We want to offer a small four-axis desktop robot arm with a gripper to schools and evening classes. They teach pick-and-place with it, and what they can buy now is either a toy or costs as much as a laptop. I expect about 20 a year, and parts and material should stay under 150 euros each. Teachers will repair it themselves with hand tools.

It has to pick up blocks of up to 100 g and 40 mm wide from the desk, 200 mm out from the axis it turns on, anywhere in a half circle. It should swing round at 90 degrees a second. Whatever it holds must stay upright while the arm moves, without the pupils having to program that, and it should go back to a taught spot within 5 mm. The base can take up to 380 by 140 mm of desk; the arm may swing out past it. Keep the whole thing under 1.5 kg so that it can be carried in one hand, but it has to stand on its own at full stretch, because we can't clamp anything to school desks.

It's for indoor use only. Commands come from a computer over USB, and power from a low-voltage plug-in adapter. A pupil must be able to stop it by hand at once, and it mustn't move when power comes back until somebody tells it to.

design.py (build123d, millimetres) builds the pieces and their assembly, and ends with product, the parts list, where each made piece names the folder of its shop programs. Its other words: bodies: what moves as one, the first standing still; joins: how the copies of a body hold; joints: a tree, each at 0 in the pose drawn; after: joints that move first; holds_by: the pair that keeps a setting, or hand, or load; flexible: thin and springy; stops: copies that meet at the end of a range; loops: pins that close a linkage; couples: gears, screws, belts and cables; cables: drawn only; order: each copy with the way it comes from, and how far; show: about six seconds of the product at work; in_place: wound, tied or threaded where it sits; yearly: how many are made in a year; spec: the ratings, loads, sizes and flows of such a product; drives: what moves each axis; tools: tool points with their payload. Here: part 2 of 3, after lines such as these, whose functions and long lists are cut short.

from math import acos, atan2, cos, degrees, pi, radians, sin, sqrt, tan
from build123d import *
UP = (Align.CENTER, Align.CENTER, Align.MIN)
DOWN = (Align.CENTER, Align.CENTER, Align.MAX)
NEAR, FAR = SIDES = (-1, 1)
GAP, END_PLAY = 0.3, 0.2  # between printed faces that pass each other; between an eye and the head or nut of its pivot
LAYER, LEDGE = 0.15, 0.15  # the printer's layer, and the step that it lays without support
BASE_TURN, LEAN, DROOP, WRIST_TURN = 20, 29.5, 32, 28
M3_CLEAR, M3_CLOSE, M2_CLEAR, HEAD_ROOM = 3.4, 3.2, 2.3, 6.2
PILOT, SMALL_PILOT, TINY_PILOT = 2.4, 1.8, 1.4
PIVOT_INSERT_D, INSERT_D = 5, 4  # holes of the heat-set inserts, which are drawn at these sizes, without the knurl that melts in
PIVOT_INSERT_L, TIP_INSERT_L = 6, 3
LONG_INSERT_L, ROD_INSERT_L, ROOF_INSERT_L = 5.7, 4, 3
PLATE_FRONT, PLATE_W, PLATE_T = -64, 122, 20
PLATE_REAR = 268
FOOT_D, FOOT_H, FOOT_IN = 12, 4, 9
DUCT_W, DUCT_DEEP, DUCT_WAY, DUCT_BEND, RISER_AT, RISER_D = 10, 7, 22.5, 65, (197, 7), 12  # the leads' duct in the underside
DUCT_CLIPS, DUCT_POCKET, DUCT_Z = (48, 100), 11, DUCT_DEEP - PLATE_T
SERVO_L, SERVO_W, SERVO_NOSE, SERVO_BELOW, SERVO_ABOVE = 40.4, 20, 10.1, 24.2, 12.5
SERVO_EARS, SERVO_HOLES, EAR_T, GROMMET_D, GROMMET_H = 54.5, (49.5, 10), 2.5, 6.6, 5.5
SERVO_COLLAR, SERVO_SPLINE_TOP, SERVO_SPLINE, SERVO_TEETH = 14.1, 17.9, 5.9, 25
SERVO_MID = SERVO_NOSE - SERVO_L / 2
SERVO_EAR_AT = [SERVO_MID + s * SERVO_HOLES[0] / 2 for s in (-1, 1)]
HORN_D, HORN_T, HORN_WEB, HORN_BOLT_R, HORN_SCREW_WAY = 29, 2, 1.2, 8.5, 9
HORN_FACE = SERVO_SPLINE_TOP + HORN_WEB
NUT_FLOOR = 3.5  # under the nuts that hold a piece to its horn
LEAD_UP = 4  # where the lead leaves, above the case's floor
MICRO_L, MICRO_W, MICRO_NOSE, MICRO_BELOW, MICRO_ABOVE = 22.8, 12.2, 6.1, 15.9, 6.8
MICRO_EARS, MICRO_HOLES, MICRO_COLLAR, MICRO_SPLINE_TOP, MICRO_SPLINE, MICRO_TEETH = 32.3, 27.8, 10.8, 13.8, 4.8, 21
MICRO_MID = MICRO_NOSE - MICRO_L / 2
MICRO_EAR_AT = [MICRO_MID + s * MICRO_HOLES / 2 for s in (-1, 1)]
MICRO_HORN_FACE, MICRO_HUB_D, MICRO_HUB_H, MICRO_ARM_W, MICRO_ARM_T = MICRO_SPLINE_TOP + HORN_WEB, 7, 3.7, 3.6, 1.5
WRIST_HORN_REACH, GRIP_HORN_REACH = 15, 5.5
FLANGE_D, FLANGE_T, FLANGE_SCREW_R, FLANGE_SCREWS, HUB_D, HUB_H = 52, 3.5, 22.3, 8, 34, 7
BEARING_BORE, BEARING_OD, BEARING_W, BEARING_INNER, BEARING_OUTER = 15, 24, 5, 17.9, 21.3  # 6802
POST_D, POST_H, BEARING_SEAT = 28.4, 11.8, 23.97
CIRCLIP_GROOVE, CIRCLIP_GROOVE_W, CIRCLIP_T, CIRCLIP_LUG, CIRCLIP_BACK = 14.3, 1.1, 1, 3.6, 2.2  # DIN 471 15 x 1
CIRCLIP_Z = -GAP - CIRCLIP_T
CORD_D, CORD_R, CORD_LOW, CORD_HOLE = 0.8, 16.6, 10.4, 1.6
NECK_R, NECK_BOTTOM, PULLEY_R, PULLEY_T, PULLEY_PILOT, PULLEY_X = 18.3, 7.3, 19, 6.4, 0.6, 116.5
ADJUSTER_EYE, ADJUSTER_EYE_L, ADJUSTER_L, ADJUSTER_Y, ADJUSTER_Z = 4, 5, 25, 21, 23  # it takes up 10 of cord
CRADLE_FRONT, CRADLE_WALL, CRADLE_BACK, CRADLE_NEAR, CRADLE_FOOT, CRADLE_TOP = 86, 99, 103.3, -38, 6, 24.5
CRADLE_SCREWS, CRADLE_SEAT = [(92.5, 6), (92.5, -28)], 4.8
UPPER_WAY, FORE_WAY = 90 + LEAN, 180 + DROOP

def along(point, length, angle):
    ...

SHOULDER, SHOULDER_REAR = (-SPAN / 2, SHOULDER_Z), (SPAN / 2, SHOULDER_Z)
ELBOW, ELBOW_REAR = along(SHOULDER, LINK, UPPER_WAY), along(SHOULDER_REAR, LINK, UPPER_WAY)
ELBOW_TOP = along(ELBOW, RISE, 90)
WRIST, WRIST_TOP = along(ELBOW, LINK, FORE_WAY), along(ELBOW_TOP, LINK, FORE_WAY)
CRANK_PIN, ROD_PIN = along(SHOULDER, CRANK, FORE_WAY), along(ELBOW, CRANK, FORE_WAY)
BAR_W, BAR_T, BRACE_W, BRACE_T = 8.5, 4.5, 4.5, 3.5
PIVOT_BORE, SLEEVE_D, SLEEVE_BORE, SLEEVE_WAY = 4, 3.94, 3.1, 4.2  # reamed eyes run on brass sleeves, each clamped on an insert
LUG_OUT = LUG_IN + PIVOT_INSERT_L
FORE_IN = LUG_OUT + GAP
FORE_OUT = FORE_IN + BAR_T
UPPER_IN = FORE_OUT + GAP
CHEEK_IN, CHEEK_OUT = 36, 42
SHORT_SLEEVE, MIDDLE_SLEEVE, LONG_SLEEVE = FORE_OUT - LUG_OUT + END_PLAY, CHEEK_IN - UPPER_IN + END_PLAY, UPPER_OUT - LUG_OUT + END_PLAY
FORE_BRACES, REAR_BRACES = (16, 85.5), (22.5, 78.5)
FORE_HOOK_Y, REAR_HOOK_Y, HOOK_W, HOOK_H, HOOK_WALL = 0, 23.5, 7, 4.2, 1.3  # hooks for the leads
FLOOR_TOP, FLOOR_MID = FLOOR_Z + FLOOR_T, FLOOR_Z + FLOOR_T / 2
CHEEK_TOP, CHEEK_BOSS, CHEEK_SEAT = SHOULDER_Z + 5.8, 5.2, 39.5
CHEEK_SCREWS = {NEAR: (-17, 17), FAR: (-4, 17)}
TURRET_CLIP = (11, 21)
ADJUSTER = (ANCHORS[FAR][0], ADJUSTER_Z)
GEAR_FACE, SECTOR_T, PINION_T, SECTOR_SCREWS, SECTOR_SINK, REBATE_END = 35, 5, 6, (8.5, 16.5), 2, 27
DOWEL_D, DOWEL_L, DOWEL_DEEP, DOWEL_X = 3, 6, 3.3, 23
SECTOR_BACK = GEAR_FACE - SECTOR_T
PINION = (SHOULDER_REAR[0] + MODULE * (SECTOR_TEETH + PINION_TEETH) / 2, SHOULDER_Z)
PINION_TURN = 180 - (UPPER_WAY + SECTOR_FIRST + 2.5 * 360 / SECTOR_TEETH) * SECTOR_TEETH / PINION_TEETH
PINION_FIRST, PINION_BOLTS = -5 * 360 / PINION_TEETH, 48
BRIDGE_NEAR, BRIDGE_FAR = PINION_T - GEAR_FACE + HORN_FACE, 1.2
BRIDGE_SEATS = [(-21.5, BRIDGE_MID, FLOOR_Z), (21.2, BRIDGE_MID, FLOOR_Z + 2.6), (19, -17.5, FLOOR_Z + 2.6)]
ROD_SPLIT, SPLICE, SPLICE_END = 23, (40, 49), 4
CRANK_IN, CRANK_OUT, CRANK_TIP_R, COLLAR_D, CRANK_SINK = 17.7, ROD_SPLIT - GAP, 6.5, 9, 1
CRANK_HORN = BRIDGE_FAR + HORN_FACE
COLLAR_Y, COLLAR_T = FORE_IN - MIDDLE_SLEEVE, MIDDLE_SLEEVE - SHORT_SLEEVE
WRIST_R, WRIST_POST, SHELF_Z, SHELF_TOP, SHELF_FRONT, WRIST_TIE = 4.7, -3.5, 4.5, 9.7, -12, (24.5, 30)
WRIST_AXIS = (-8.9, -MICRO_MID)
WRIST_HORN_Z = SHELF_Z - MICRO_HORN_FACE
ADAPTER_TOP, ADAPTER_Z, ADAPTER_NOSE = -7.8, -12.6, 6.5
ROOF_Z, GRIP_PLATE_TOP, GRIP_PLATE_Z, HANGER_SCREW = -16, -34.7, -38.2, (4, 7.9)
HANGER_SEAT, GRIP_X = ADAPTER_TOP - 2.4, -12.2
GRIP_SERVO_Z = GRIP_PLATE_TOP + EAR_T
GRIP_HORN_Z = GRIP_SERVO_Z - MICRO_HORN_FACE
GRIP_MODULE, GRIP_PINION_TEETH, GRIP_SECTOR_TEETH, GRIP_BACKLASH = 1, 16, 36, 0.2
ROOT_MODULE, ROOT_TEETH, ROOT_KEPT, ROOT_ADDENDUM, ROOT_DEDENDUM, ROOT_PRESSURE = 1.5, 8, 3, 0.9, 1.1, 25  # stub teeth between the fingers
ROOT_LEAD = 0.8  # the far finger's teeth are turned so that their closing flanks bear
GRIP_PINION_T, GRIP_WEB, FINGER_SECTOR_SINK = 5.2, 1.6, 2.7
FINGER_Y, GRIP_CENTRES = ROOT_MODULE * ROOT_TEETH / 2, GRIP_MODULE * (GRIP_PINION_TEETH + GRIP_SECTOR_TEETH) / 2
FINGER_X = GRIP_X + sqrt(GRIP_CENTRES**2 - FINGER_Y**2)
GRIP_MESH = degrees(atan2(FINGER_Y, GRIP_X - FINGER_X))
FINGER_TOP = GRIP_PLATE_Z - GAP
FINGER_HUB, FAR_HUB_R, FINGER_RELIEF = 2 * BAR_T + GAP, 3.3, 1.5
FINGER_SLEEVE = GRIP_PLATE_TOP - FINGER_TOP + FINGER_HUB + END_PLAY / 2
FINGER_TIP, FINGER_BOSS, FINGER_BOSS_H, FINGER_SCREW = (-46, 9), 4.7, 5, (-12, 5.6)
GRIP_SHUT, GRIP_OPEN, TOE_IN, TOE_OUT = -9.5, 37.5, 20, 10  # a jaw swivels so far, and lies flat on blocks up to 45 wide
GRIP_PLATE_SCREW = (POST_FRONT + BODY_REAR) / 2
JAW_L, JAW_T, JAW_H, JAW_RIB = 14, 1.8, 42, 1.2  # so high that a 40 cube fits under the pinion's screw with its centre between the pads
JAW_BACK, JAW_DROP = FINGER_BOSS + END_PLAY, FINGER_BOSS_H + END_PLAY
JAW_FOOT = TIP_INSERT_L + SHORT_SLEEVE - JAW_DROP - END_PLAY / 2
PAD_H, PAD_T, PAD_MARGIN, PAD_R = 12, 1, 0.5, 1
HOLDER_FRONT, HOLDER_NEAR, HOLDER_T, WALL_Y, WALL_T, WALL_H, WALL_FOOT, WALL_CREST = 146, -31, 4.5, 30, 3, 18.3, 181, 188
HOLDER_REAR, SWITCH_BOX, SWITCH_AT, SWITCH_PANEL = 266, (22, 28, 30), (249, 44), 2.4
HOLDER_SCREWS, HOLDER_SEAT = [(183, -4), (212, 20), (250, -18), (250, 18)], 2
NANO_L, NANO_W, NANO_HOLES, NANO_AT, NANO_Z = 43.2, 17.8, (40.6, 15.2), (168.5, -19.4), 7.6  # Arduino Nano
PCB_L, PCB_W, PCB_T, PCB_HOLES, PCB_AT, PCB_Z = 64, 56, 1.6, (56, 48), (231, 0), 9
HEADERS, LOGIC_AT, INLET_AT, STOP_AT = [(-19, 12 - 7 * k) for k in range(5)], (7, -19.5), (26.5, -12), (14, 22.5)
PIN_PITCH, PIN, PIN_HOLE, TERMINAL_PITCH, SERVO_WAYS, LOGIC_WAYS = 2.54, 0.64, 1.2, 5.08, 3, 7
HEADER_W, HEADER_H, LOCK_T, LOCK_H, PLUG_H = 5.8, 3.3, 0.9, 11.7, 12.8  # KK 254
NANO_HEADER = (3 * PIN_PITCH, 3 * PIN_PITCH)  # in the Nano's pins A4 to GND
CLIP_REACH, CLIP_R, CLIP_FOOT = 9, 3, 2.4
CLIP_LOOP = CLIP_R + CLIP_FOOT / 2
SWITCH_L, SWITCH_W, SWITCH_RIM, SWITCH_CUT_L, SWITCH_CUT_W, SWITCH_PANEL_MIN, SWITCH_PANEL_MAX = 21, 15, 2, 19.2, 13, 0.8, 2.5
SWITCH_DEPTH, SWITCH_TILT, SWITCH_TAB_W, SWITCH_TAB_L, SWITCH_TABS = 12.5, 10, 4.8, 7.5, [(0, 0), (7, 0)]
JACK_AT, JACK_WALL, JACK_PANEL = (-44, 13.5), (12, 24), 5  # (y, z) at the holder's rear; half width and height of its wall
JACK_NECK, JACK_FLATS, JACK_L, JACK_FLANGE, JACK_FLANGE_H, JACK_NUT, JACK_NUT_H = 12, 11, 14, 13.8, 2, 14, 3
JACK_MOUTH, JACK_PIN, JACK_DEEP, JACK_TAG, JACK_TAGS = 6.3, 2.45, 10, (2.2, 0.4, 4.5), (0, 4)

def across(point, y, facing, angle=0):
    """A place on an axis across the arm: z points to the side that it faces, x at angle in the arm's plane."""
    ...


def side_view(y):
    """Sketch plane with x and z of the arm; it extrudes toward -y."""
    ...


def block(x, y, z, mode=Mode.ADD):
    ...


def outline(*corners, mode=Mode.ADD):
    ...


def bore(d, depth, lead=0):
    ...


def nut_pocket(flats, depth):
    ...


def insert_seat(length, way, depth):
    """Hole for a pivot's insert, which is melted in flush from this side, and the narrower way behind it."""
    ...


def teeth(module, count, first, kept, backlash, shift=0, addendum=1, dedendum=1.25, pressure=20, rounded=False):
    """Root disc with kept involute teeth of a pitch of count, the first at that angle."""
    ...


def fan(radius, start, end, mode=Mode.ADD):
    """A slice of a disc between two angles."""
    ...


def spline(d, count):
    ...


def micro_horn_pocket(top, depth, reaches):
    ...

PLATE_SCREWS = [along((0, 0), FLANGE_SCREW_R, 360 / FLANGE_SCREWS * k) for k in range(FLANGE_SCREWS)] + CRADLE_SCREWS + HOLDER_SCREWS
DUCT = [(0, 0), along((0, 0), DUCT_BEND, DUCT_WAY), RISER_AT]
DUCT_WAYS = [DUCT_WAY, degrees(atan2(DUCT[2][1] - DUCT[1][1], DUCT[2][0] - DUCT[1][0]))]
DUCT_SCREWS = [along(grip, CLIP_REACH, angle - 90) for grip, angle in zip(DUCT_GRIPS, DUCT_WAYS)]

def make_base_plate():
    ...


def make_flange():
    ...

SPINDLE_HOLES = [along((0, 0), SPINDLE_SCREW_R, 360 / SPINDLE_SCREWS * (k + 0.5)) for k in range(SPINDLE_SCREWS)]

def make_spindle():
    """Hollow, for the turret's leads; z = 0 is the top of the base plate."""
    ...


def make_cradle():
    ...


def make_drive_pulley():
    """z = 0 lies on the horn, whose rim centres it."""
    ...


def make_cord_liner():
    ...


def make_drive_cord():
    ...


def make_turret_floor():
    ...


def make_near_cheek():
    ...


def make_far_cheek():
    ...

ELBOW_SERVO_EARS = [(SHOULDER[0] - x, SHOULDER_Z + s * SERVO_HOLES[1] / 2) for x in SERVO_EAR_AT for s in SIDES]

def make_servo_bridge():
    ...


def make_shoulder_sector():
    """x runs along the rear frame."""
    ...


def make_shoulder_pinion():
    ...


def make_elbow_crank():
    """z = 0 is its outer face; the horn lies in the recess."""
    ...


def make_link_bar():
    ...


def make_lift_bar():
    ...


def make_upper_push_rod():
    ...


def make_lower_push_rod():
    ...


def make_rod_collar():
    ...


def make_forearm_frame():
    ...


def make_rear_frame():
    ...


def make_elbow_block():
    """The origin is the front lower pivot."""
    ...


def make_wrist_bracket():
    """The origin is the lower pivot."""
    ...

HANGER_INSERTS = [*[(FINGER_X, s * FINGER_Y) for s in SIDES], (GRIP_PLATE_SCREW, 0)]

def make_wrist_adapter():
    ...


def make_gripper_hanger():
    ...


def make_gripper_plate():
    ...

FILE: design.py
def finger(s):
    """The origin is the pivot, in the top face. The teeth at the root mesh with the other finger's."""
    x, y = FINGER_TIP
    first = -90 - 360 / ROOT_TEETH - ROOT_LEAD if s == FAR else 180 / ROOT_TEETH
    # the inner edge stops the jaw's heel, and a nose on the boss its toe
    heel, nose = y + JAW_L / 2 * sin(radians(TOE_IN)) - JAW_BACK * cos(radians(TOE_IN)), JAW_BACK / cos(radians(45 - TOE_OUT))
    flank = degrees(acos(FINGER_BOSS / nose))
    with BuildPart() as boss:
        with BuildSketch():
            Circle(FINGER_BOSS)
            outline((0, 0), *[along((0, 0), r, s * (225 + a)) for r, a in ((FINGER_BOSS, -flank), (nose, 0), (FINGER_BOSS, flank))])
        extrude(amount=-FINGER_BOSS_H)
        chamfer(boss.edges().group_by(Axis.Z)[-1], 0.5)  # the bevelled edge lies on the printer's bed
    with BuildPart() as arm:
        with BuildSketch():
            add(teeth(ROOT_MODULE, ROOT_TEETH, first, ROOT_KEPT, GRIP_BACKLASH, 0, ROOT_ADDENDUM, ROOT_DEDENDUM, ROOT_PRESSURE, rounded=True))
            outline(*[(u, s * v) for u, v in ((0, 0), (3, 3.1), (0, 6.4), (x + 2, y + 4.1), (x, y), (x + 2, heel), (x + 11, heel), (-8, 2.2))])
        extrude(amount=-BAR_T)
        with Locations((x, s * y)):
            add(boss.part)
            insert_seat(TIP_INSERT_L, SLEEVE_WAY, FINGER_BOSS_H)
        with Locations((*along((0, 0), GRIP_CENTRES, -s * (GRIP_MESH - GRIP_SHUT)), FINGER_RELIEF - BAR_T)):  # room over the pinion
            bore(GRIP_MODULE * (GRIP_PINION_TEETH + 4), FINGER_RELIEF)
        if s == NEAR:
            with Locations((FINGER_SCREW[0], s * FINGER_SCREW[1])):
                bore(SMALL_PILOT, BAR_T)
        else:  # a hub as long as the near finger and its sector keeps it level
            Cylinder(FAR_HUB_R, FINGER_HUB, align=DOWN)
        bore(PIVOT_BORE, FINGER_HUB, 0.3)
    return arm.part


def make_near_finger():
    return finger(NEAR)


def make_far_finger():
    return finger(FAR)


def make_finger_sector():
    """Lies under the near finger, on the same sleeve; z = 0 is its underside."""
    screw = (FINGER_SCREW[0], -FINGER_SCREW[1])
    with BuildPart() as sector:  # teeth
        with BuildSketch():
            add(teeth(GRIP_MODULE, GRIP_SECTOR_TEETH, GRIP_MESH - 45, 8, GRIP_BACKLASH))
            fan(25, GRIP_MESH - 48.5, GRIP_MESH + 52, Mode.INTERSECT)
            Circle(4.7)
        extrude(amount=BAR_T)
        with Locations((0, 0), screw):
            Cylinder(3, BAR_T + GAP, align=UP)
        with Locations((0, 0, BAR_T + GAP)):
            bore(PIVOT_BORE, BAR_T + GAP, 0.3)
        with Locations(Location((*screw, 0), (180, 0, 0))):
            bore(M2_CLEAR, BAR_T + GAP)
            bore(4.6, FINGER_SECTOR_SINK)
    return sector.part


def make_gripper_pinion():
    with BuildPart() as pinion:
        extrude(teeth(GRIP_MODULE, GRIP_PINION_TEETH, 0, GRIP_PINION_TEETH, GRIP_BACKLASH, rounded=True), GRIP_PINION_T)
        micro_horn_pocket(GRIP_PINION_T, GRIP_PINION_T - GRIP_WEB, (-GRIP_HORN_REACH, GRIP_HORN_REACH))
        with Locations((0, 0, GRIP_WEB)):
            bore(M2_CLEAR, GRIP_WEB)
    return pinion.part


def make_jaw():
    """The origin is on its pivot, in the face that lies under the finger."""
    with BuildPart() as jaw:
        block((-JAW_L / 2, JAW_L / 2), (-JAW_BACK - JAW_T, -JAW_BACK), (JAW_DROP - JAW_H, JAW_DROP))
        chamfer(jaw.edges().filter_by(Axis.Z).group_by(Axis.Y)[0], PAD_MARGIN)  # bevelled edges lie on the printer's bed
        block((-JAW_L / 2, JAW_L / 2), (-JAW_BACK, JAW_RIB - JAW_BACK), (JAW_DROP - JAW_H, 0))  # thicker below the finger, clear of the jaw's screw
        with BuildSketch():
            Circle(FINGER_BOSS)
            Rectangle(2 * FINGER_BOSS, JAW_BACK, align=(Align.CENTER, Align.MAX))
        extrude(amount=-JAW_FOOT)
        bore(PIVOT_BORE, JAW_FOOT, 0.3)
    return jaw.part


def make_jaw_pad():
    with BuildPart() as pad:  # rubber face of a jaw
        with BuildSketch():
            RectangleRounded(JAW_L - 2 * PAD_MARGIN, PAD_H, PAD_R)
        extrude(amount=PAD_T)
    return pad.part


def sleeve(length):
    with BuildPart() as tube:
        Cylinder(SLEEVE_D / 2, length, align=UP)
        chamfer(tube.edges().filter_by(GeomType.CIRCLE), 0.1)
        Hole(SLEEVE_BORE / 2)
    return tube.part


def make_short_sleeve():
    return sleeve(SHORT_SLEEVE)


def make_middle_sleeve():
    return sleeve(MIDDLE_SLEEVE)


def make_long_sleeve():
    return sleeve(LONG_SLEEVE)


def make_finger_sleeve():
    return sleeve(FINGER_SLEEVE)


# ---------------------------------------------------------------- electronics
def grid(centre, pitch):
    return [(centre[0] + u * pitch[0] / 2, centre[1] + v * pitch[1] / 2) for u in (-1, 1) for v in (-1, 1)]


def make_controller_holder():
    nano_rear, cut_out = NANO_AT[0] + NANO_L / 2, (SWITCH_CUT_W, SWITCH_CUT_L + 0.2)
    with BuildPart() as holder:
        block((HOLDER_FRONT, HOLDER_REAR), (HOLDER_NEAR, WALL_Y + WALL_T), (0, HOLDER_T))
        # nest of the controller, which lies face down
        block((HOLDER_FRONT, nano_rear + 3), (HOLDER_NEAR, NANO_AT[1] - NANO_W / 2 - 0.2), (0, NANO_Z + 2.4))
        block((HOLDER_FRONT, nano_rear - 4), (NANO_AT[1] - 4.6, NANO_AT[1] + 4.6), (3, HOLDER_T), Mode.SUBTRACT)
        with Locations(*grid(NANO_AT, NANO_HOLES)):
            Cylinder(2.2, NANO_Z, align=UP)
        with Locations(*[(*p, NANO_Z) for p in grid(NANO_AT, NANO_HOLES)[2:]]):
            bore(TINY_PILOT, 6)
        # sloping wall, with its lug
        with BuildSketch(side_view(WALL_Y + WALL_T)):
            outline((WALL_FOOT, HOLDER_T), (HOLDER_REAR, HOLDER_T), (HOLDER_REAR, WALL_H), (WALL_CREST, WALL_H))
        extrude(amount=WALL_T)
        with BuildSketch(Plane.YZ.offset(WALL_CREST + 2)):
            outline((WALL_Y, WALL_H - 10), (WALL_Y, WALL_H - 0.5), (WALL_Y - 2.5, WALL_H - 0.5), (WALL_Y - 2.5, WALL_H - 7.5))
        extrude(amount=8)
        block((WALL_CREST + 6, WALL_CREST + 8), (WALL_Y - 1.5, WALL_Y), (HOLDER_T, WALL_H - 2))
        with Locations(SWITCH_AT):  # tower for the stop switch, with a window for its wires
            Box(*SWITCH_BOX, align=UP)
            Box(*cut_out, SWITCH_BOX[2], align=UP, mode=Mode.SUBTRACT)
        with BuildSketch(Plane.XY.offset(SWITCH_BOX[2] - SWITCH_PANEL - 1), mode=Mode.PRIVATE) as room, Locations(SWITCH_AT):
            Rectangle(*(size + 2 * LEDGE + 2 for size in cut_out))
        extrude(room.sketch, 1, taper=45, mode=Mode.SUBTRACT)
        extrude(room.sketch, -SWITCH_BOX[2], mode=Mode.SUBTRACT)
        block((SWITCH_AT[0] - 7.5, SWITCH_AT[0]), (WALL_Y, SWITCH_AT[1]), (HOLDER_T, WALL_H), Mode.SUBTRACT)
        # wall for the supply socket, whose flats lie in the hole's
        block((HOLDER_REAR - JACK_L, HOLDER_REAR), (JACK_AT[0] - JACK_WALL[0], HOLDER_NEAR), (0, HOLDER_T))
        block((HOLDER_REAR - JACK_PANEL, HOLDER_REAR), (JACK_AT[0] - JACK_WALL[0], HOLDER_NEAR), (0, JACK_WALL[1]))
        with BuildSketch(Plane.YZ.offset(HOLDER_REAR)), Locations(JACK_AT):
            Circle(JACK_NECK / 2 + 0.15)
            Rectangle(2 * JACK_NECK, JACK_FLATS + 0.3, mode=Mode.INTERSECT)
        extrude(amount=-JACK_PANEL, mode=Mode.SUBTRACT)
        with Locations(*grid(PCB_AT, PCB_HOLES)):
            Cylinder(3.2, PCB_Z, align=UP)
        with Locations(*[(*p, PCB_Z) for p in grid(PCB_AT, PCB_HOLES)]):
            bore(PILOT, PCB_Z)
        with Locations(*[(*p, HOLDER_T) for p in HOLDER_SCREWS]):
            bore(M3_CLEAR, HOLDER_T)
            bore(HEAD_ROOM, HOLDER_T - HOLDER_SEAT)
        with Locations((*RISER_AT, HOLDER_T)):  # the turret's leads come up here
            bore(RISER_D, HOLDER_T, 0.6)
    return holder.part


def make_servo_board():
    with BuildPart() as board:
        with BuildSketch():
            Rectangle(PCB_L, PCB_W)
            with Locations(*grid((0, 0), PCB_HOLES)):
                Circle(M3_CLOSE / 2, mode=Mode.SUBTRACT)
            for places, ways in ((HEADERS, SERVO_WAYS), ([LOGIC_AT], LOGIC_WAYS)):
                with Locations(*places), GridLocations(PIN_PITCH, 0, ways, 1):
                    Circle(PIN_HOLE / 2, mode=Mode.SUBTRACT)
        extrude(amount=PCB_T)
    return board.part


# ---------------------------------------------------------------- bought parts
def make_controller():
    with BuildPart() as nano:  # face down: its chip and mini USB socket hang below; the base servo leaves room for an angled plug only
        Box(NANO_L, NANO_W, PCB_T, align=UP)
        with Locations(*[(*p, PCB_T) for p in grid((0, 0), NANO_HOLES)]):
            bore(1.8, PCB_T)
        with Locations((*NANO_HEADER, PCB_T)), GridLocations(PIN_PITCH, 0, LOGIC_WAYS, 1):
            bore(1, PCB_T)
        block((-NANO_L / 2 - 1.2, 8 - NANO_L / 2), (-3.85, 3.85), (-3.9, 0))
        block((-NANO_L / 2 - 1.2, 5 - NANO_L / 2), (-3.45, 3.45), (-3.5, -0.4), Mode.SUBTRACT)
        Box(7, 7, 1.2, align=DOWN)
    return nano.part


def make_switch_housing():
    with BuildPart() as housing:
        with Locations((0, 0, SWITCH_RIM / 2)):
            Box(SWITCH_L, SWITCH_W, SWITCH_RIM)
        fillet(housing.edges().filter_by(Axis.Z), 1)
        chamfer(housing.faces().sort_by(Axis.Z)[-1].edges(), 0.5)
        with Locations((0, 0, -SWITCH_DEPTH / 2)):
            Box(SWITCH_CUT_L - 0.3, SWITCH_CUT_W - 0.3, SWITCH_DEPTH)
        with BuildSketch(Plane.XZ):  # snap wedges at both ends; their slopes take every panel thickness
            end = SWITCH_CUT_L / 2 - 0.2
            Polygon((end, -SWITCH_PANEL_MIN), (end + 0.75, -SWITCH_PANEL_MAX - 0.4), (end, -SWITCH_DEPTH * 0.65), align=None)
            mirror(about=Plane.YZ)
        extrude(amount=SWITCH_CUT_W * 0.22, both=True)
        with Locations((0, 0, -2.5 - SWITCH_L / 10)):  # well for the rocker
            Box(SWITCH_CUT_L - 2.3, SWITCH_CUT_W - 1.7, SWITCH_L, align=(Align.CENTER, Align.CENTER, Align.MIN), mode=Mode.SUBTRACT)
        with Locations(Location((0, 0, SWITCH_RIM / 2), (90, 0, 0))):
            Cylinder(0.65, SWITCH_CUT_W - 0.8, mode=Mode.SUBTRACT)  # the rocker's pivots snap in here
        with Locations(*[(x, y, -SWITCH_DEPTH - SWITCH_TAB_L / 2) for x, y in SWITCH_TABS]):
            Box(0.8, SWITCH_TAB_W, SWITCH_TAB_L)
        with Locations(*[Location((x, y, -SWITCH_DEPTH - SWITCH_TAB_L * 0.6), (0, 90, 0)) for x, y in SWITCH_TABS]):
            Cylinder(SWITCH_TAB_W / 7, 2, mode=Mode.SUBTRACT)
    return housing.part


def make_switch_rocker():
    r, slope = SWITCH_CUT_L / 2 - 1.3, tan(radians(SWITCH_TILT))
    top = SWITCH_RIM / 2 + 0.3  # height of the V's bottom above the pivot
    with BuildPart() as level:
        with BuildSketch(Plane.XZ):
            Circle(r)
            Polygon((0, top), (r, top + r * slope), (r, -2), (-r, -2), (-r, top + r * slope), align=None, mode=Mode.INTERSECT)
        extrude(amount=SWITCH_CUT_W / 2 - 1, both=True)
        with Locations(Location((0, 0, 0), (90, 0, 0))):
            Cylinder(0.6, SWITCH_CUT_W - 0.9)
        with BuildSketch(Plane(Location((0.55 * r, 0, top + 0.55 * r * slope), (0, -SWITCH_TILT, 0)))):
            Rectangle(r * 0.4, 0.6)  # I: on
        extrude(amount=-0.2, mode=Mode.SUBTRACT)
        with BuildSketch(Plane(Location((-0.55 * r, 0, top + 0.55 * r * slope), (0, SWITCH_TILT, 0)))):
            Circle(r * 0.2)  # O: off
            Circle(r * 0.2 - 0.5, mode=Mode.SUBTRACT)
        extrude(amount=-0.2, mode=Mode.SUBTRACT)
    with BuildPart() as rocker:  # drawn off, its O end pressed
        with Locations(Location((0, 0, SWITCH_RIM / 2), (0, -SWITCH_TILT, 0))):
            add(level.part)
    return rocker.part


def make_supply_socket():
    with BuildPart() as socket:
        Cylinder(JACK_NECK / 2, JACK_L, align=DOWN)
        Box(JACK_NECK, JACK_FLATS, 2 * JACK_L, mode=Mode.INTERSECT)
        Cylinder(JACK_FLANGE / 2, JACK_FLANGE_H, align=UP)
        chamfer(socket.edges().group_by(Axis.Z)[-1], 0.5)
        with Locations((0, 0, JACK_FLANGE_H)):
            bore(JACK_MOUTH, JACK_DEEP)
        with Locations((0, 0, JACK_FLANGE_H - JACK_DEEP)):
            Cylinder(JACK_PIN / 2, JACK_DEEP - 1, align=UP)
        with Locations(*[(0, y, -JACK_L) for y in JACK_TAGS]):
            Box(*JACK_TAG, align=DOWN)
    return socket.part


def header(ways):
    """KK 254, with the wall that keys and locks its plug."""
    wall = (ways - 1) * PIN_PITCH / 2
    with BuildPart() as strip:
        Box(ways * PIN_PITCH, HEADER_W, HEADER_H, align=UP)
        block((-wall, wall), (-HEADER_W / 2, LOCK_T - HEADER_W / 2), (0, LOCK_H))
        with Locations((0, 0, -3.4)), GridLocations(PIN_PITCH, 0, ways, 1):
            Box(PIN, PIN, 14.2, align=UP)
    return strip.part


def plug(ways):
    """Its two ribs stand on either side of the header's wall, so that it fits neither turned nor one pin off."""
    slot = (ways - 1) * PIN_PITCH / 2 + 0.15
    with BuildPart() as shell:
        Box(ways * PIN_PITCH + 0.4, HEADER_W, PLUG_H, align=UP)
        block((-slot, slot), (-HEADER_W / 2, LOCK_T + 0.1 - HEADER_W / 2), (0, PLUG_H), Mode.SUBTRACT)
        with GridLocations(PIN_PITCH, 0, ways, 1):
            Box(PIN - 0.04, PIN - 0.04, 8.5, align=UP, mode=Mode.SUBTRACT)  # sprung contacts
    return shell.part


def make_cable_clip():
    with BuildPart() as clip:
        with BuildSketch(Plane.YZ):
            outline((-CLIP_REACH, 0), (4.5, 0), (4.5, CLIP_FOOT), (-CLIP_REACH, CLIP_FOOT))
            with Locations((-CLIP_REACH, CLIP_LOOP)):
                Circle(CLIP_LOOP)
                Circle(CLIP_R, mode=Mode.SUBTRACT)
        extrude(amount=4, both=True)
        with Locations((0, 0, CLIP_FOOT)):
            bore(M3_CLEAR, CLIP_FOOT)
    return clip.part


def make_servo_case():
    with BuildPart() as case:
        with Locations((SERVO_MID, 0, -SERVO_BELOW)):
            Box(SERVO_L, SERVO_W, SERVO_BELOW + SERVO_ABOVE, align=UP)
        fillet(case.edges().filter_by(Axis.Z), 0.8)
        with BuildSketch(Plane.XZ), Locations((SERVO_NOSE - SERVO_L, SERVO_ABOVE)):  # sloping shoulder
            outline((0, 0), (3.5, 0), (0, -3.5))
        extrude(amount=SERVO_W / 2, both=True, mode=Mode.SUBTRACT)
        with BuildSketch(Plane.XZ), Locations((SERVO_MID, 2 * EAR_T)):  # a rib on each ear
            outline((-SERVO_EARS / 2, 0), (SERVO_EARS / 2, 0), (SERVO_L / 2, 2), (-SERVO_L / 2, 2))
        extrude(amount=0.8, both=True)
        with BuildSketch(Plane.XY.offset(EAR_T)), Locations((SERVO_MID, 0)):
            RectangleRounded(SERVO_EARS, SERVO_W - 1, 1)
        extrude(amount=EAR_T)
        with Locations(*[(x, s * SERVO_HOLES[1] / 2, GROMMET_H) for x in SERVO_EAR_AT for s in SIDES]):
            Cylinder(GROMMET_D / 2, GROMMET_H, align=DOWN)
            bore(M3_CLOSE, GROMMET_H)
        with Locations((0, 0, SERVO_COLLAR)):
            Cylinder(6.5, SERVO_COLLAR - SERVO_ABOVE, align=DOWN)
            bore(SERVO_SPLINE + 0.1, 4)
        block((SERVO_NOSE, SERVO_NOSE + 1.5), (-2.5, 2.5), (LEAD_UP - SERVO_BELOW - 1.7, LEAD_UP - SERVO_BELOW + 1.7))
    return case.part


def output(d, count, collar, top, screw):
    with BuildPart() as shaft:
        with Locations((0, 0, collar)):
            Cylinder(d / 2, 4, align=DOWN)
        with BuildSketch(Plane.XY.offset(collar)):
            outline(*spline(d, count))
        extrude(amount=top - collar)
        with Locations((0, 0, top)):
            bore(screw, 6)
    return shaft.part


def make_servo_output():
    return output(SERVO_SPLINE, SERVO_TEETH, SERVO_COLLAR, SERVO_SPLINE_TOP, 3)


def make_servo_horn():
    """z = 0 is the face that the driven piece lies on."""
    hub = HORN_FACE - SERVO_COLLAR - 0.5
    with BuildPart() as horn:
        Cylinder(HORN_D / 2, HORN_T, align=DOWN)
        Cylinder(4.5, hub, align=DOWN)
        with BuildSketch(Plane.XY.offset(-HORN_WEB)):
            outline(*spline(SERVO_SPLINE + 0.04, SERVO_TEETH))
        extrude(amount=-hub, mode=Mode.SUBTRACT)
        bore(M3_CLOSE, HORN_WEB)
        with PolarLocations(HORN_BOLT_R, 2):
            bore(2.2, HORN_T)
        with PolarLocations(10.5, 4, 45):
            bore(4.5, HORN_T)
    return horn.part


def make_micro_servo_case():
    with BuildPart() as case:
        with Locations((MICRO_MID, 0, -MICRO_BELOW)):
            Box(MICRO_L, MICRO_W, MICRO_BELOW + MICRO_ABOVE, align=UP)
        fillet(case.edges().filter_by(Axis.Z), 0.6)
        with Locations((MICRO_MID, 0)):
            Box(MICRO_EARS, MICRO_W, EAR_T, align=UP)
        with Locations(*[(x, 0, EAR_T) for x in MICRO_EAR_AT]):
            bore(M2_CLEAR, EAR_T)
        with Locations((-6.6, 0, MICRO_COLLAR)):
            Cylinder(2.8, MICRO_COLLAR - MICRO_ABOVE, align=DOWN)
        with Locations((0, 0, MICRO_COLLAR)):
            Cylinder(5.8, MICRO_COLLAR - MICRO_ABOVE, align=DOWN)
            bore(MICRO_SPLINE + 0.1, 4)
    return case.part


def make_micro_servo_output():
    return output(MICRO_SPLINE, MICRO_TEETH, MICRO_COLLAR, MICRO_SPLINE_TOP, 2)


def micro_horn(reaches):
    with BuildPart() as horn:
        Cylinder(MICRO_HUB_D / 2, MICRO_HUB_H, align=DOWN)
        with BuildSketch(), Locations((sum(reaches) / 2, 0)):
            SlotOverall(reaches[1] - reaches[0], MICRO_ARM_W)
        extrude(amount=-MICRO_ARM_T)
        with BuildSketch(Plane.XY.offset(-HORN_WEB)):
            outline(*spline(MICRO_SPLINE + 0.04, MICRO_TEETH))
        extrude(amount=-MICRO_HUB_H, mode=Mode.SUBTRACT)
        bore(2.2, HORN_WEB)
    return horn.part


def make_wrist_horn():
    return micro_horn((-MICRO_ARM_W / 2, WRIST_HORN_REACH))


def make_gripper_horn():
    return micro_horn((-GRIP_HORN_REACH, GRIP_HORN_REACH))


def ring(inside, outside, height):
    with BuildPart() as part:
        Cylinder(outside / 2, height, align=UP)
        Hole(inside / 2)
    return part.part


def make_outer_ring():
    with BuildPart() as race:
        add(ring(BEARING_INNER + 0.1, BEARING_OD, BEARING_W))
        with Locations(Pos(0, 0, BEARING_W), Rot(180, 0, 0)):
            bore(BEARING_OUTER, 0.3)
    return race.part


def insert(d, length):
    with BuildPart() as bush:
        Cylinder(d / 2, length, align=DOWN)
        bore(3, length)
    return bush.part


def make_dowel():
    with BuildPart() as dowel:
        Cylinder(DOWEL_D / 2, DOWEL_L, align=UP)
        chamfer(dowel.edges().filter_by(GeomType.CIRCLE), 0.3)
    return dowel.part


def make_circlip():
    inner, gap, lug, hole = CIRCLIP_GROOVE / 2, 3.3, 3.4, 1.7
    x = (gap + lug) / 2
    with BuildPart() as clip:
        with BuildSketch():
            with Locations((0, 0.2 * CIRCLIP_BACK)):
                Circle(inner + 0.8 * CIRCLIP_BACK)
            with Locations((0, -0.6 * inner)):
                Rectangle(gap + 2 * lug, inner + CIRCLIP_LUG, align=(Align.CENTER, Align.MAX))
            Circle(inner + CIRCLIP_LUG, mode=Mode.INTERSECT)
            Circle(inner, mode=Mode.SUBTRACT)
            Rectangle(gap, inner + 2 * CIRCLIP_LUG, align=(Align.CENTER, Align.MAX), mode=Mode.SUBTRACT)
            with Locations(*[(s * x, -sqrt((inner + CIRCLIP_LUG - hole) ** 2 - x**2)) for s in SIDES]):
                Circle(hole / 2, mode=Mode.SUBTRACT)
        extrude(amount=CIRCLIP_T)
    return clip.part


def make_cord_adjuster():
    """The origin is its eye."""
    with BuildPart() as adjuster:
        Cylinder(ADJUSTER_EYE / 2, ADJUSTER_EYE_L)
        Cylinder(1.5, ADJUSTER_EYE_L / 2 + ADJUSTER_L, align=UP)
        Cylinder(CORD_HOLE / 2, ADJUSTER_EYE, rotation=(90, 0, 0), mode=Mode.SUBTRACT)
    return adjuster.part


def make_foot():
    with BuildPart() as foot:
        Cone(FOOT_D / 2 - 1, FOOT_D / 2, FOOT_H, align=DOWN)
    return foot.part


def pan_screw(d, length, point=0):
    """ISO 7045, or with a point ISO 7049."""
    head, high = {1.7: (3.2, 1.4), 2: (4, 1.6), 2.2: (4.2, 1.8), 2.9: (5.5, 2.4), 3: (5.6, 2.4)}[d]
    tip = (0.1 * d, point) if point else (0.38 * d, 0.12 * d)
    with BuildPart() as screw:
        with BuildSketch(Plane.XZ):
            with BuildLine():
                Polyline((0.29 * head, high), (0, high), (0, -length), (tip[0], -length), (d / 2, tip[1] - length), (d / 2, 0), (head / 2, 0), (head / 2, 0.45 * high))
                TangentArc((head / 2, 0.45 * high), (0.29 * head, high), tangent=(0, 1))
            make_face()
        revolve(axis=Axis.Z)
        with Locations((0, 0, high)), PolarLocations(0, 2, 0, 180):
            Box(0.52 * head, 0.13 * head, high, mode=Mode.SUBTRACT)
    return screw.part


def tapping_screw(d, length):
    return pan_screw(d, length, 0.8 * d)


def cap_screw(length):
    """ISO 4762 M3."""
    with BuildPart() as screw:
        Cylinder(2.75, 3, align=UP)
        Cylinder(1.5, length, align=DOWN)
        with Locations((0, 0, 3)):
            nut_pocket(2.5, 1.65)
    return screw.part


def countersunk_screw(length):
    """ISO 10642 M3."""
    with BuildPart() as screw:
        Cone(1.5, 3.36, 1.86, align=DOWN)
        Cylinder(1.5, length, align=DOWN)
        nut_pocket(2, 1.1)
    return screw.part


def nut(d, flats, height, overall=None):
    with BuildPart() as part:
        with BuildSketch():
            RegularPolygon(flats / 2, 6, major_radius=False)
        extrude(amount=height)
        if overall:
            Cylinder(0.47 * flats, overall, align=UP)
        Hole(d / 2)
    return part.part


# ---------------------------------------------------------------- places
DECK = Pos(0, 0, FOOT_H + PLATE_T)
ARM = DECK * Rot(0, 0, BASE_TURN)
BRACKET = ARM * Pos(WRIST[0], 0, WRIST[1])
HAND = BRACKET * Pos(*WRIST_AXIS) * Rot(0, 0, WRIST_TURN)
FLIP = Rot(180, 0, 0)

BASE_SERVO = DECK * Pos(PULLEY_X, 0, CRADLE_TOP) * Rot(0, 0, 90)
SHOULDER_SERVO = ARM * across(PINION, BRIDGE_NEAR, NEAR)
ELBOW_SERVO = ARM * across(SHOULDER, BRIDGE_FAR, FAR, 180)
WRIST_SERVO = BRACKET * Pos(*WRIST_AXIS, SHELF_Z) * Rot(0, 0, 90) * FLIP
GRIP_SERVO = HAND * Pos(GRIP_X, 0, GRIP_SERVO_Z) * Rot(0, 0, 180) * FLIP

PULLEY_PLACE = DECK * Pos(PULLEY_X, 0, CRADLE_TOP + HORN_FACE) * Rot(0, 0, BASE_TURN)
PINION_PLACE = ARM * across(PINION, PINION_T - GEAR_FACE, NEAR, PINION_TURN)
HORNS = [PULLEY_PLACE, PINION_PLACE * Rot(0, 0, PINION_BOLTS), ARM * across(SHOULDER, CRANK_HORN, FAR, FORE_WAY)]
HORN_NUT_Z = [NUT_FLOOR, NUT_FLOOR, CRANK_OUT - CRANK_HORN]
GRIP_PINION_PLACE = HAND * Pos(GRIP_X, 0, GRIP_HORN_Z - GRIP_WEB) * Rot(0, 0, GRIP_MESH + 180)
MICRO_HORNS = [HAND * Pos(0, 0, WRIST_HORN_Z) * FLIP, GRIP_PINION_PLACE * Pos(0, 0, GRIP_WEB) * FLIP]
FINGERS = {s: HAND * Pos(FINGER_X, s * FINGER_Y, FINGER_TOP) for s in SIDES}
TIPS = {s: FINGERS[s] * Pos(FINGER_TIP[0], s * FINGER_TIP[1]) for s in SIDES}
JAWS = {s: TIPS[s] * Pos(0, 0, -JAW_DROP) * Rot(0, 0, 90 - 90 * s) for s in SIDES}
PADS = {s: JAWS[s] * Pos(0, -JAW_BACK - JAW_T, JAW_DROP - JAW_H + PAD_MARGIN + PAD_H / 2) * Rot(90, 0, 0) for s in SIDES}
FINGER_PINS = [HAND * Pos(FINGER_X, s * FINGER_Y, GRIP_PLATE_TOP) * FLIP for s in SIDES]
JAW_PINS = [TIPS[s] * Pos(0, 0, -TIP_INSERT_L) * FLIP for s in SIDES]
FINGER_SECTOR_PLACE = FINGERS[NEAR] * Pos(0, 0, -FINGER_HUB)
PCB = DECK * Pos(*PCB_AT, PCB_Z + PCB_T)
SWITCH = DECK * Pos(*SWITCH_AT, SWITCH_BOX[2]) * Rot(0, 0, 90)
JACK = DECK * Location(Plane.YZ.offset(HOLDER_REAR)) * Pos(*JACK_AT)
SERVO_HEADERS = [PCB * Pos(*p) * Rot(0, 0, 180) for p in HEADERS]
LOGIC_HEADERS = [PCB * Pos(*LOGIC_AT), DECK * Pos(*NANO_AT, NANO_Z + PCB_T) * Pos(*NANO_HEADER)]
CLIPS = [*[DECK * Pos(*p, DUCT_Z) * Rot(0, 0, angle) * FLIP for p, angle in zip(DUCT_SCREWS, DUCT_WAYS)], ARM * Pos(*TURRET_CLIP, FLOOR_TOP) * Rot(0, 0, -90)]
# Pivots: the place, the side, and the face of the insert that the sleeve is clamped on
SHORT_PIVOTS = [(p, s, y) for p, y in ((ELBOW_TOP, LUG_OUT), (WRIST_TOP, LUG_OUT), (WRIST, LUG_OUT), (ELBOW_REAR, FORE_OUT)) for s in SIDES]
LONG_PIVOTS = [(ELBOW, s, LUG_OUT) for s in SIDES]
SHOULDER_PIVOTS = [(p, s) for p in (SHOULDER, SHOULDER_REAR) for s in SIDES]
SPLICE_AT = [along(ROD_PIN, x, UPPER_WAY + 180) for x in SPLICE]
SECTOR_AT = [along(SHOULDER_REAR, x, UPPER_WAY) for x in SECTOR_SCREWS]


def pivot(point, y, facing, angle=0):
    return ARM * across(point, y, facing, angle)


def in_plane(point, angle=0):
    return ARM * Pos(point[0], 0, point[1]) * Rot(0, -angle, 0)


if __name__ == "__main__":
    foot, link_bar, jaw, jaw_pad, cord_liner = make_foot(), make_link_bar(), make_jaw(), make_jaw_pad(), make_cord_liner()
    short_sleeve, middle_sleeve, long_sleeve, finger_sleeve = make_short_sleeve(), make_middle_sleeve(), make_long_sleeve(), make_finger_sleeve()
    pivot_insert, tip_insert = (insert(PIVOT_INSERT_D, length) for length in (PIVOT_INSERT_L, TIP_INSERT_L))
    long_insert, rod_insert, roof_insert = (insert(INSERT_D, length) for length in (LONG_INSERT_L, ROD_INSERT_L, ROOF_INSERT_L))
    servo_case, servo_output, servo_horn = make_servo_case(), make_servo_output(), make_servo_horn()
    servo_header, servo_plug, logic_header, logic_plug, cable_clip = header(SERVO_WAYS), plug(SERVO_WAYS), header(LOGIC_WAYS), plug(LOGIC_WAYS), make_cable_clip()
    micro_case, micro_output = make_micro_servo_case(), make_micro_servo_output()
    outer_ring, inner_ring = make_outer_ring(), ring(BEARING_BORE, BEARING_INNER, BEARING_W)
    m3x6, m3x8, m3x12, m3x14, m3x16, m3x20, m2x8 = (pan_screw(*size) for size in ((3, 6), (3, 8), (3, 12), (3, 14), (3, 16), (3, 20), (2, 8)))
    st29x16, st29x13, st29x9, st29x8, st22x8, st22x6, st17x6 = (tapping_screw(*size) for size in ((2.9, 16), (2.9, 13), (2.9, 9.5), (2.9, 8), (2.2, 8), (2.2, 6.5), (1.7, 6.5)))
    shoulder_screw, m2_nut, m3_nut, m3_locknut = cap_screw(14), nut(2, 4, 1.6), nut(3, 5.5, 2.4), nut(3, 5.5, 2.4, 4)
    plate_seats = [FLANGE_T] * FLANGE_SCREWS + [CRADLE_SEAT] * 2 + [HOLDER_SEAT] * 4
    assembly = Compound(children=[
        DECK * make_base_plate(),  # Base plate-1
        *[Pos(x, s * (PLATE_W / 2 - FOOT_IN), FOOT_H) * foot for x in (PLATE_FRONT + FOOT_IN, PLATE_REAR - FOOT_IN) for s in SIDES],  # Foot
        DECK * make_flange(),  # Flange-1

        *[DECK * Pos(*p, z) * st29x16 for p, z in zip(PLATE_SCREWS, plate_seats)],  # Plate screw
        *[DECK * Pos(0, 0, z) * outer_ring for z in (0, POST_H - BEARING_W)],  # Base bearing outer ring
        *[DECK * Pos(0, 0, z) * inner_ring for z in (0, POST_H - BEARING_W)],  # Base bearing inner ring
        ARM * make_spindle(),  # Spindle-1
        *[ARM * Pos(*p, FLOOR_TOP) * m3x6 for p in SPINDLE_HOLES],  # Spindle screw
        ARM * Pos(0, 0, CIRCLIP_Z) * make_circlip(),  # Circlip-1
        DECK * make_cradle(),  # Cradle-1
        PULLEY_PLACE * make_drive_pulley(),  # Drive pulley-1
        *[DECK * Pos(0, s * CORD_R) * cord_liner for s in SIDES],  # Cord liner
        DECK * make_drive_cord(),  # Drive cord-1
        *[place * servo_case for place in (BASE_SERVO, SHOULDER_SERVO, ELBOW_SERVO)],  # Servo case
        *[place * Pos(0, 0, -HORN_FACE) * servo_output for place in HORNS],  # Servo output
        *[place * servo_horn for place in HORNS],  # Servo horn
        *[place * m3x6 for place in HORNS],  # Horn screw
        *[place * Pos(s * HORN_BOLT_R, 0, -HORN_T) * FLIP * m2x8 for place in HORNS for s in SIDES],  # Horn bolt
        *[place * Pos(s * HORN_BOLT_R, 0, z) * Rot(0, 0, 90) * m2_nut for place, z in zip(HORNS, HORN_NUT_Z) for s in SIDES],  # Horn nut
        *[place * Pos(x, s * SERVO_HOLES[1] / 2, GROMMET_H) * st29x13 for place in (BASE_SERVO, SHOULDER_SERVO) for x in SERVO_EAR_AT for s in SIDES],  # Servo screw
        *[pivot(p, BRIDGE_FAR + GROMMET_H, FAR) * st29x13 for p in ELBOW_SERVO_EARS[:2]],  # Servo screw
        *[pivot(p, BRIDGE_FAR + GROMMET_H, FAR) * m3x20 for p in ELBOW_SERVO_EARS[2:]],  # Servo bolt
        *[pivot(p, BRIDGE_NEAR, NEAR, 90) * m3_nut for p in ELBOW_SERVO_EARS[2:]],  # Nut
        ARM * make_turret_floor(),  # Turret floor-1
        ARM * make_servo_bridge(),  # Servo bridge-1
        *[ARM * Pos(*seat) * FLIP * st29x13 for seat in BRIDGE_SEATS],  # Turret screw
        ARM * make_near_cheek(),  # Near cheek-1
        ARM * make_far_cheek(),  # Far cheek-1
        *[pivot((x, FLOOR_MID), s * CHEEK_SEAT, s) * st29x16 for s in SIDES for x in CHEEK_SCREWS[s]],  # Cheek screw
        pivot(ADJUSTER, ADJUSTER_Y, FAR) * make_cord_adjuster(),  # Cord adjuster-1
        pivot(ADJUSTER, CHEEK_IN, NEAR) * m3_nut,  # Nut-3
        pivot(ADJUSTER, CHEEK_OUT, FAR) * m3_locknut,  # Locknut-1
        PINION_PLACE * make_shoulder_pinion(),  # Shoulder pinion-1
        pivot(SHOULDER_REAR, -SECTOR_BACK, NEAR, UPPER_WAY) * make_shoulder_sector(),  # Shoulder sector-1
        *[pivot(p, SECTOR_SINK - GEAR_FACE, NEAR, 30) * m3x8 for p in SECTOR_AT],  # Sector screw
        *[pivot(p, -SECTOR_BACK, NEAR) * long_insert for p in SECTOR_AT],  # Sector insert
        pivot(along(SHOULDER_REAR, DOWEL_X, UPPER_WAY), DOWEL_L / 2 - SECTOR_BACK, NEAR) * make_dowel(),  # Sector dowel-1
        in_plane(SHOULDER_REAR, UPPER_WAY) * make_rear_frame(),  # Rear frame-1
        *[pivot(SHOULDER, s * UPPER_IN, s, UPPER_WAY) * link_bar for s in SIDES],  # Link bar
        pivot(ELBOW, -FORE_IN, NEAR, FORE_WAY) * link_bar,  # Link bar-3
        pivot(ELBOW, FORE_IN, FAR, FORE_WAY) * make_lift_bar(),  # Lift bar-1
        in_plane(ELBOW) * make_elbow_block(),  # Elbow block-1
        in_plane(ELBOW_TOP, FORE_WAY) * make_forearm_frame(),  # Forearm frame-1
        BRACKET * make_wrist_bracket(),  # Wrist bracket-1
        *[pivot(p, s * y, s) * pivot_insert for p, s, y in SHORT_PIVOTS + LONG_PIVOTS],  # Pivot insert
        *[pivot(p, s * CHEEK_OUT, s) * pivot_insert for p, s in SHOULDER_PIVOTS],  # Pivot insert
        *[pivot(p, s * y, s) * short_sleeve for p, s, y in SHORT_PIVOTS],  # Short sleeve
        *[pivot(p, s * y, s) * long_sleeve for p, s, y in LONG_PIVOTS],  # Long sleeve
        *[pivot(p, s * (y + SHORT_SLEEVE), s, 30) * m3x20 for p, s, y in SHORT_PIVOTS],  # Pivot screw
        *[pivot(p, s * (y + LONG_SLEEVE), s, 30) * m3x20 for p, s, y in LONG_PIVOTS],  # Pivot screw
        *[pivot(p, s * CHEEK_IN, -s) * middle_sleeve for p, s in ((SHOULDER, NEAR), (SHOULDER, FAR), (SHOULDER_REAR, FAR))],  # Middle sleeve
        pivot(SHOULDER_REAR, -CHEEK_IN, FAR) * long_sleeve,  # Long sleeve-3
        *[pivot(p, s * (CHEEK_IN - length), -s) * shoulder_screw for (p, s), length in zip(SHOULDER_PIVOTS, (MIDDLE_SLEEVE, MIDDLE_SLEEVE, LONG_SLEEVE))],  # Shoulder screw
        pivot(SHOULDER_REAR, CHEEK_OUT, FAR) * m3x20,  # Pivot screw-11
        pivot(SHOULDER_REAR, CHEEK_IN - MIDDLE_SLEEVE, NEAR) * m3_locknut,  # Locknut-2
        pivot(SHOULDER, CRANK_OUT, NEAR, FORE_WAY) * make_elbow_crank(),  # Elbow crank-1
        pivot(CRANK_PIN, ROD_SPLIT + BAR_T, NEAR, UPPER_WAY) * make_lower_push_rod(),  # Lower push rod-1
        pivot(ROD_PIN, ROD_SPLIT - BAR_T, FAR, UPPER_WAY + 180) * make_upper_push_rod(),  # Upper push rod-1
        *[pivot(p, ROD_SPLIT - BAR_T, NEAR, 30) * m3x14 for p in SPLICE_AT],  # Splice screw
        *[pivot(p, y, facing) * rod_insert for p, y, facing in ((CRANK_PIN, CRANK_OUT, FAR), (ROD_PIN, FORE_IN, NEAR))],  # Rod insert
        pivot(CRANK_PIN, CRANK_OUT, FAR) * short_sleeve,  # Short sleeve-9
        pivot(CRANK_PIN, CRANK_IN + CRANK_SINK, NEAR, 30) * m3x16,  # Crank screw-1
        pivot(CRANK_PIN, CRANK_OUT + SHORT_SLEEVE, FAR) * m3_locknut,  # Locknut-3
        pivot(ROD_PIN, FORE_IN, NEAR) * middle_sleeve,  # Middle sleeve-4
        pivot(ROD_PIN, COLLAR_Y + END_PLAY / 2, NEAR) * make_rod_collar(),  # Rod collar-1
        pivot(ROD_PIN, COLLAR_Y, NEAR, 30) * m3x12,  # Rod screw-1
        *[pivot(p, ROD_SPLIT + BAR_T, FAR) * m3_locknut for p in SPLICE_AT],  # Locknut
        *[place * micro_case for place in (WRIST_SERVO, GRIP_SERVO)],  # Micro servo case
        *[place * Pos(0, 0, -MICRO_HORN_FACE) * micro_output for place in MICRO_HORNS],  # Micro servo output
        *[WRIST_SERVO * Pos(x, 0, EAR_T) * st22x8 for x in MICRO_EAR_AT],  # Wrist servo screw
        *[GRIP_SERVO * Pos(x, 0, 0) * FLIP * st22x6 for x in MICRO_EAR_AT],  # Gripper screw
        MICRO_HORNS[0] * make_wrist_horn(),  # Wrist horn-1
        MICRO_HORNS[1] * make_gripper_horn(),  # Gripper horn-1
        *[place * Pos(0, 0, z) * m2x8 for place, z in zip(MICRO_HORNS, (WRIST_HORN_Z - ADAPTER_Z, GRIP_WEB))],  # Micro horn screw
        HAND * make_wrist_adapter(),  # Wrist adapter-1
        HAND * make_gripper_hanger(),  # Gripper hanger-1
        *[HAND * Pos(HANGER_SCREW[0], s * HANGER_SCREW[1], HANGER_SEAT) * m3x16 for s in SIDES],  # Hanger screw
        *[HAND * Pos(HANGER_SCREW[0], s * HANGER_SCREW[1], ADAPTER_Z) * roof_insert for s in SIDES],  # Roof insert
        HAND * make_gripper_plate(),  # Gripper plate-1
        *[HAND * Pos(*p, GRIP_PLATE_TOP) * FLIP * long_insert for p in HANGER_INSERTS],  # Hanger insert
        HAND * Pos(GRIP_PLATE_SCREW, 0, GRIP_PLATE_Z) * FLIP * countersunk_screw(8),  # Gripper plate screw-1
        GRIP_PINION_PLACE * make_gripper_pinion(),  # Gripper pinion-1
        FINGERS[NEAR] * make_near_finger(),  # Near finger-1
        FINGERS[FAR] * make_far_finger(),  # Far finger-1
        FINGER_SECTOR_PLACE * make_finger_sector(),  # Finger sector-1
        FINGER_SECTOR_PLACE * Pos(FINGER_SCREW[0], -FINGER_SCREW[1], FINGER_SECTOR_SINK) * FLIP * st22x6,  # Gripper screw-3
        *[place * finger_sleeve for place in FINGER_PINS],  # Finger sleeve
        *[place * Pos(0, 0, FINGER_SLEEVE) * m3x20 for place in FINGER_PINS],  # Pivot screw
        *[TIPS[s] * tip_insert for s in SIDES],  # Tip insert
        *[place * short_sleeve for place in JAW_PINS],  # Short sleeve
        *[JAWS[s] * jaw for s in SIDES],  # Jaw
        *[PADS[s] * jaw_pad for s in SIDES],  # Jaw pad
        *[place * Pos(0, 0, SHORT_SLEEVE) * m3x12 for place in JAW_PINS],  # Jaw screw
        DECK * make_controller_holder(),  # Controller holder-1
        DECK * Pos(*NANO_AT, NANO_Z) * make_controller(),  # Controller-1
        *[DECK * Pos(*p, NANO_Z + PCB_T) * st17x6 for p in grid(NANO_AT, NANO_HOLES)[2:]],  # Controller screw
        DECK * Pos(*PCB_AT, PCB_Z) * make_servo_board(),  # Servo board-1
        *[DECK * Pos(*p, PCB_Z + PCB_T) * st29x9 for p in grid(PCB_AT, PCB_HOLES)],  # Board screw
        *[place * servo_header for place in SERVO_HEADERS],  # Servo header
        *[place * Pos(0, 0, HEADER_H) * servo_plug for place in SERVO_HEADERS],  # Servo plug
        *[place * logic_header for place in LOGIC_HEADERS],  # Logic header
        *[place * Pos(0, 0, HEADER_H) * logic_plug for place in LOGIC_HEADERS],  # Logic plug
        SWITCH * make_switch_housing(),  # Stop switch housing-1
        SWITCH * make_switch_rocker(),  # Stop switch rocker-1
        JACK * make_supply_socket(),  # Supply socket-1
        JACK * Pos(0, 0, -JACK_PANEL - JACK_NUT_H) * nut(JACK_NECK, JACK_NUT, JACK_NUT_H),  # Supply socket nut-1
        *[place * cable_clip for place in CLIPS],  # Cable clip
        *[place * Pos(0, 0, CLIP_FOOT) * st29x9 for place in CLIPS[:2]],  # Duct screw
        CLIPS[2] * Pos(0, 0, CLIP_FOOT) * st29x8,  # Clip screw-1
    ])


# ---------------------------------------------------------------- product
def copies(name, *numbers):
    return [f"{name}-{n}" for n in numbers]


def point(place, x=0, y=0, z=0):
    return [round(v, 3) for v in (place * Pos(x, y, z)).position]


def way(place, x=0, y=0, z=0):
    return [round(v, 5) for v in (place * Pos(x, y, z)).position - place.position]


def printed(name, material, colour):
    return {name: {"folder": name.lower().replace(" ", "_"), "material": material, "finish": colour + " plastic"}}


def standard(finish, **sizes):
    return {name.replace("_", " "): {"bought": size, "finish": finish} for name, size in sizes.items()}


def tapped(d, pitch, top, depth):
    return [{"male": False, "d": d, "pitch": pitch, "from": [0, 0, top], "to": [0, 0, top - depth]}]


def hinge(name, on, moves, at, axis, limits=None):
    return {"name": name, "type": "hinge", "on": on, "moves": moves, "at": at, "axis": axis, **({"range": limits} if limits else {})}


def put(names, source, travel=30):
    return {"put": [names] if isinstance(names, str) else names, "from": source, "travel": travel}


def group(name, first, *steps):
    return {"group": name, "steps": [{"put": [first] if isinstance(first, str) else first}, *steps]}


def on_arm(p, y=0):
    return point(ARM, p[0], y, p[1])


def pivot_steps(sleeve_name, sleeves, screws):
    """Sleeve and screw of a near and a far pivot."""
    return [put(f"{name}-{n}", OUT[s]) for s, a, b in zip(SIDES, sleeves, screws) for name, n in ((sleeve_name, a), ("Pivot screw", b))]


def insert_steps(*nears):
    """The inserts of a near and a far lug are melted in from outside."""
    return [put(copies("Pivot insert", *[n + k for n in nears]), OUT[s]) for k, s in enumerate(SIDES)]


def finger_steps(n, s):
    """A finger gets its insert, and its jaw on a sleeve."""
    return [put(f"Tip insert-{n}", ABOVE), put(f"Short sleeve-{9 + n}", BELOW), put(f"Jaw-{n}", BELOW), put(f"Jaw pad-{n}", way(PADS[s], z=1), 10), put(f"Jaw screw-{n}", BELOW)]


def horn_group(k, piece, facing):
    """A driven piece is bolted to its horn aside, and both go on the spline."""
    back = [-v for v in facing]
    return [group(f"horn {k}", piece, put(f"Servo horn-{k}", back), put(copies("Horn nut", 2 * k - 1, 2 * k), facing), put(copies("Horn bolt", 2 * k - 1, 2 * k), back)),
            put(f"@horn {k}", facing), put(f"Horn screw-{k}", facing)]


def horn_parts(k):
    return [f"Servo output-{k}", f"Servo horn-{k}", f"Horn screw-{k}", *copies("Horn bolt", 2 * k - 1, 2 * k), *copies("Horn nut", 2 * k - 1, 2 * k)]


def via(body, place, at, heading):
    return [body, point(place, *at), way(place, *heading)]


def cable(d, *through, finish="black rubber"):
    return {"d": d, "finish": finish, "through": list(through)}


def down_the_arm(s):
    """Over the wrist's tie, through the hooks of both frames and the elbow block's window, with a loop behind it, to the turret."""
    fore, rear, y, z = in_plane(ELBOW_TOP, FORE_WAY), in_plane(SHOULDER_REAR, UPPER_WAY), s * 0.9, BRACE_T - BAR_W / 2 + 1.15
    return [via("wrist", BRACKET, (-7, 5 + 2 * y, 32), (1, -1, 0.5)),
            *[via("forearm frame", fore, (x, FORE_HOOK_Y + y, z), (-1, 0, 0)) for x in FORE_BRACES[::-1]],
            *[via("elbow block", in_plane(ELBOW), at, heading) for at, heading in (((2, y, 21.5), (1, 0, -0.3)), ((26, 3 + y, 22), (1, 0.2, -0.6)), ((34, 8 + y, -7), (0.4, 0.5, -1)))],
            *[via("upper arm", rear, (x, REAR_HOOK_Y + y, z), (-1, 0, 0)) for x in REAR_BRACES[::-1]],
            via("turret", ARM, (2 - y, 27, 36), (0, 0.3, -1))]


def from_turret(k):
    """Through the turret's clip, down the spindle, where the leads twist, along the duct with its two clips, and up to the header."""
    u, v = along((0, 0), 1.2, 90 * k - 45)
    loop = [(x, -CLIP_REACH + v, CLIP_LOOP - u) for x in (-4, 4)]
    duct = [DECK * Pos(*start, DUCT_Z - CLIP_LOOP) * Rot(0, 0, angle) for start, angle in zip((DUCT[0], RISER_AT), DUCT_WAYS)]
    return [*[via("turret", CLIPS[2], (x, u - CLIP_REACH, CLIP_LOOP + v), (1, 0, 0)) for x in (-4, 4)],
            via("turret", ARM, (1 + u, 7, FLOOR_TOP + CLIP_LOOP + v), (0, -1, 0)), via("turret", ARM, (1 + u, 1 - v, FLOOR_MID), (0, 0, -1)),
            via("base", duct[0], (u, -v, 10), (0, 0, -1)), via("base", duct[0], (11, -v, u), (1, 0, 0)),
            *[via("base", CLIPS[0], at, (1, 0, 0)) for at in loop], via("base", duct[0], (DUCT_BEND - 6, -v, u), (1, 0, 0)),
            via("base", DECK * Pos(*DUCT[1], DUCT_Z - CLIP_LOOP) * Rot(0, 0, DUCT_WAYS[1]), (6, -v, u), (1, 0, 0)),
            *[via("base", CLIPS[1], at, (1, 0, 0)) for at in loop],
            via("base", duct[1], (-8, -v, u), (1, 0, 0)), *[via("base", duct[1], (-1.5 - u, -v, z), (0, 0, 1)) for z in (7, 28)], *to_header(k)]


def to_header(k):
    top = HEADER_H + PLUG_H
    return [via("base", PCB, (HEADERS[k][0] - 6, HEADERS[k][1], top + 7), (1, 0, 0)), via("base", PCB, (*HEADERS[k], top), (0, 0, -1))]


LEAD_D = 1.3  # thickness of the flat leads
RED, BLACK, BLUE = "#b8392e", "#141414", "#58b4c4"
ABOVE, BELOW = [0, 0, 1], [0, 0, -1]
OUT = {s: way(ARM, y=s) for s in SIDES}
FRONT = way(ARM, x=-1)
SERVO = "hobby servo standard 55 g, metal gears, 1 N m, 6 V, with potentiometer"
MICRO = "hobby servo micro 13 g, metal gears, 0.18 N m, 6 V, with potentiometer"
ROCKER = "rectangular rocker switch 21 x 15, cut-out 19.2 x 13, 1-pole, 10 A"
SOCKETS, PLUGS = ([*copies(f"Servo {name}", *range(1, 6)), *copies(f"Logic {name}", 1, 2)] for name in ("header", "plug"))
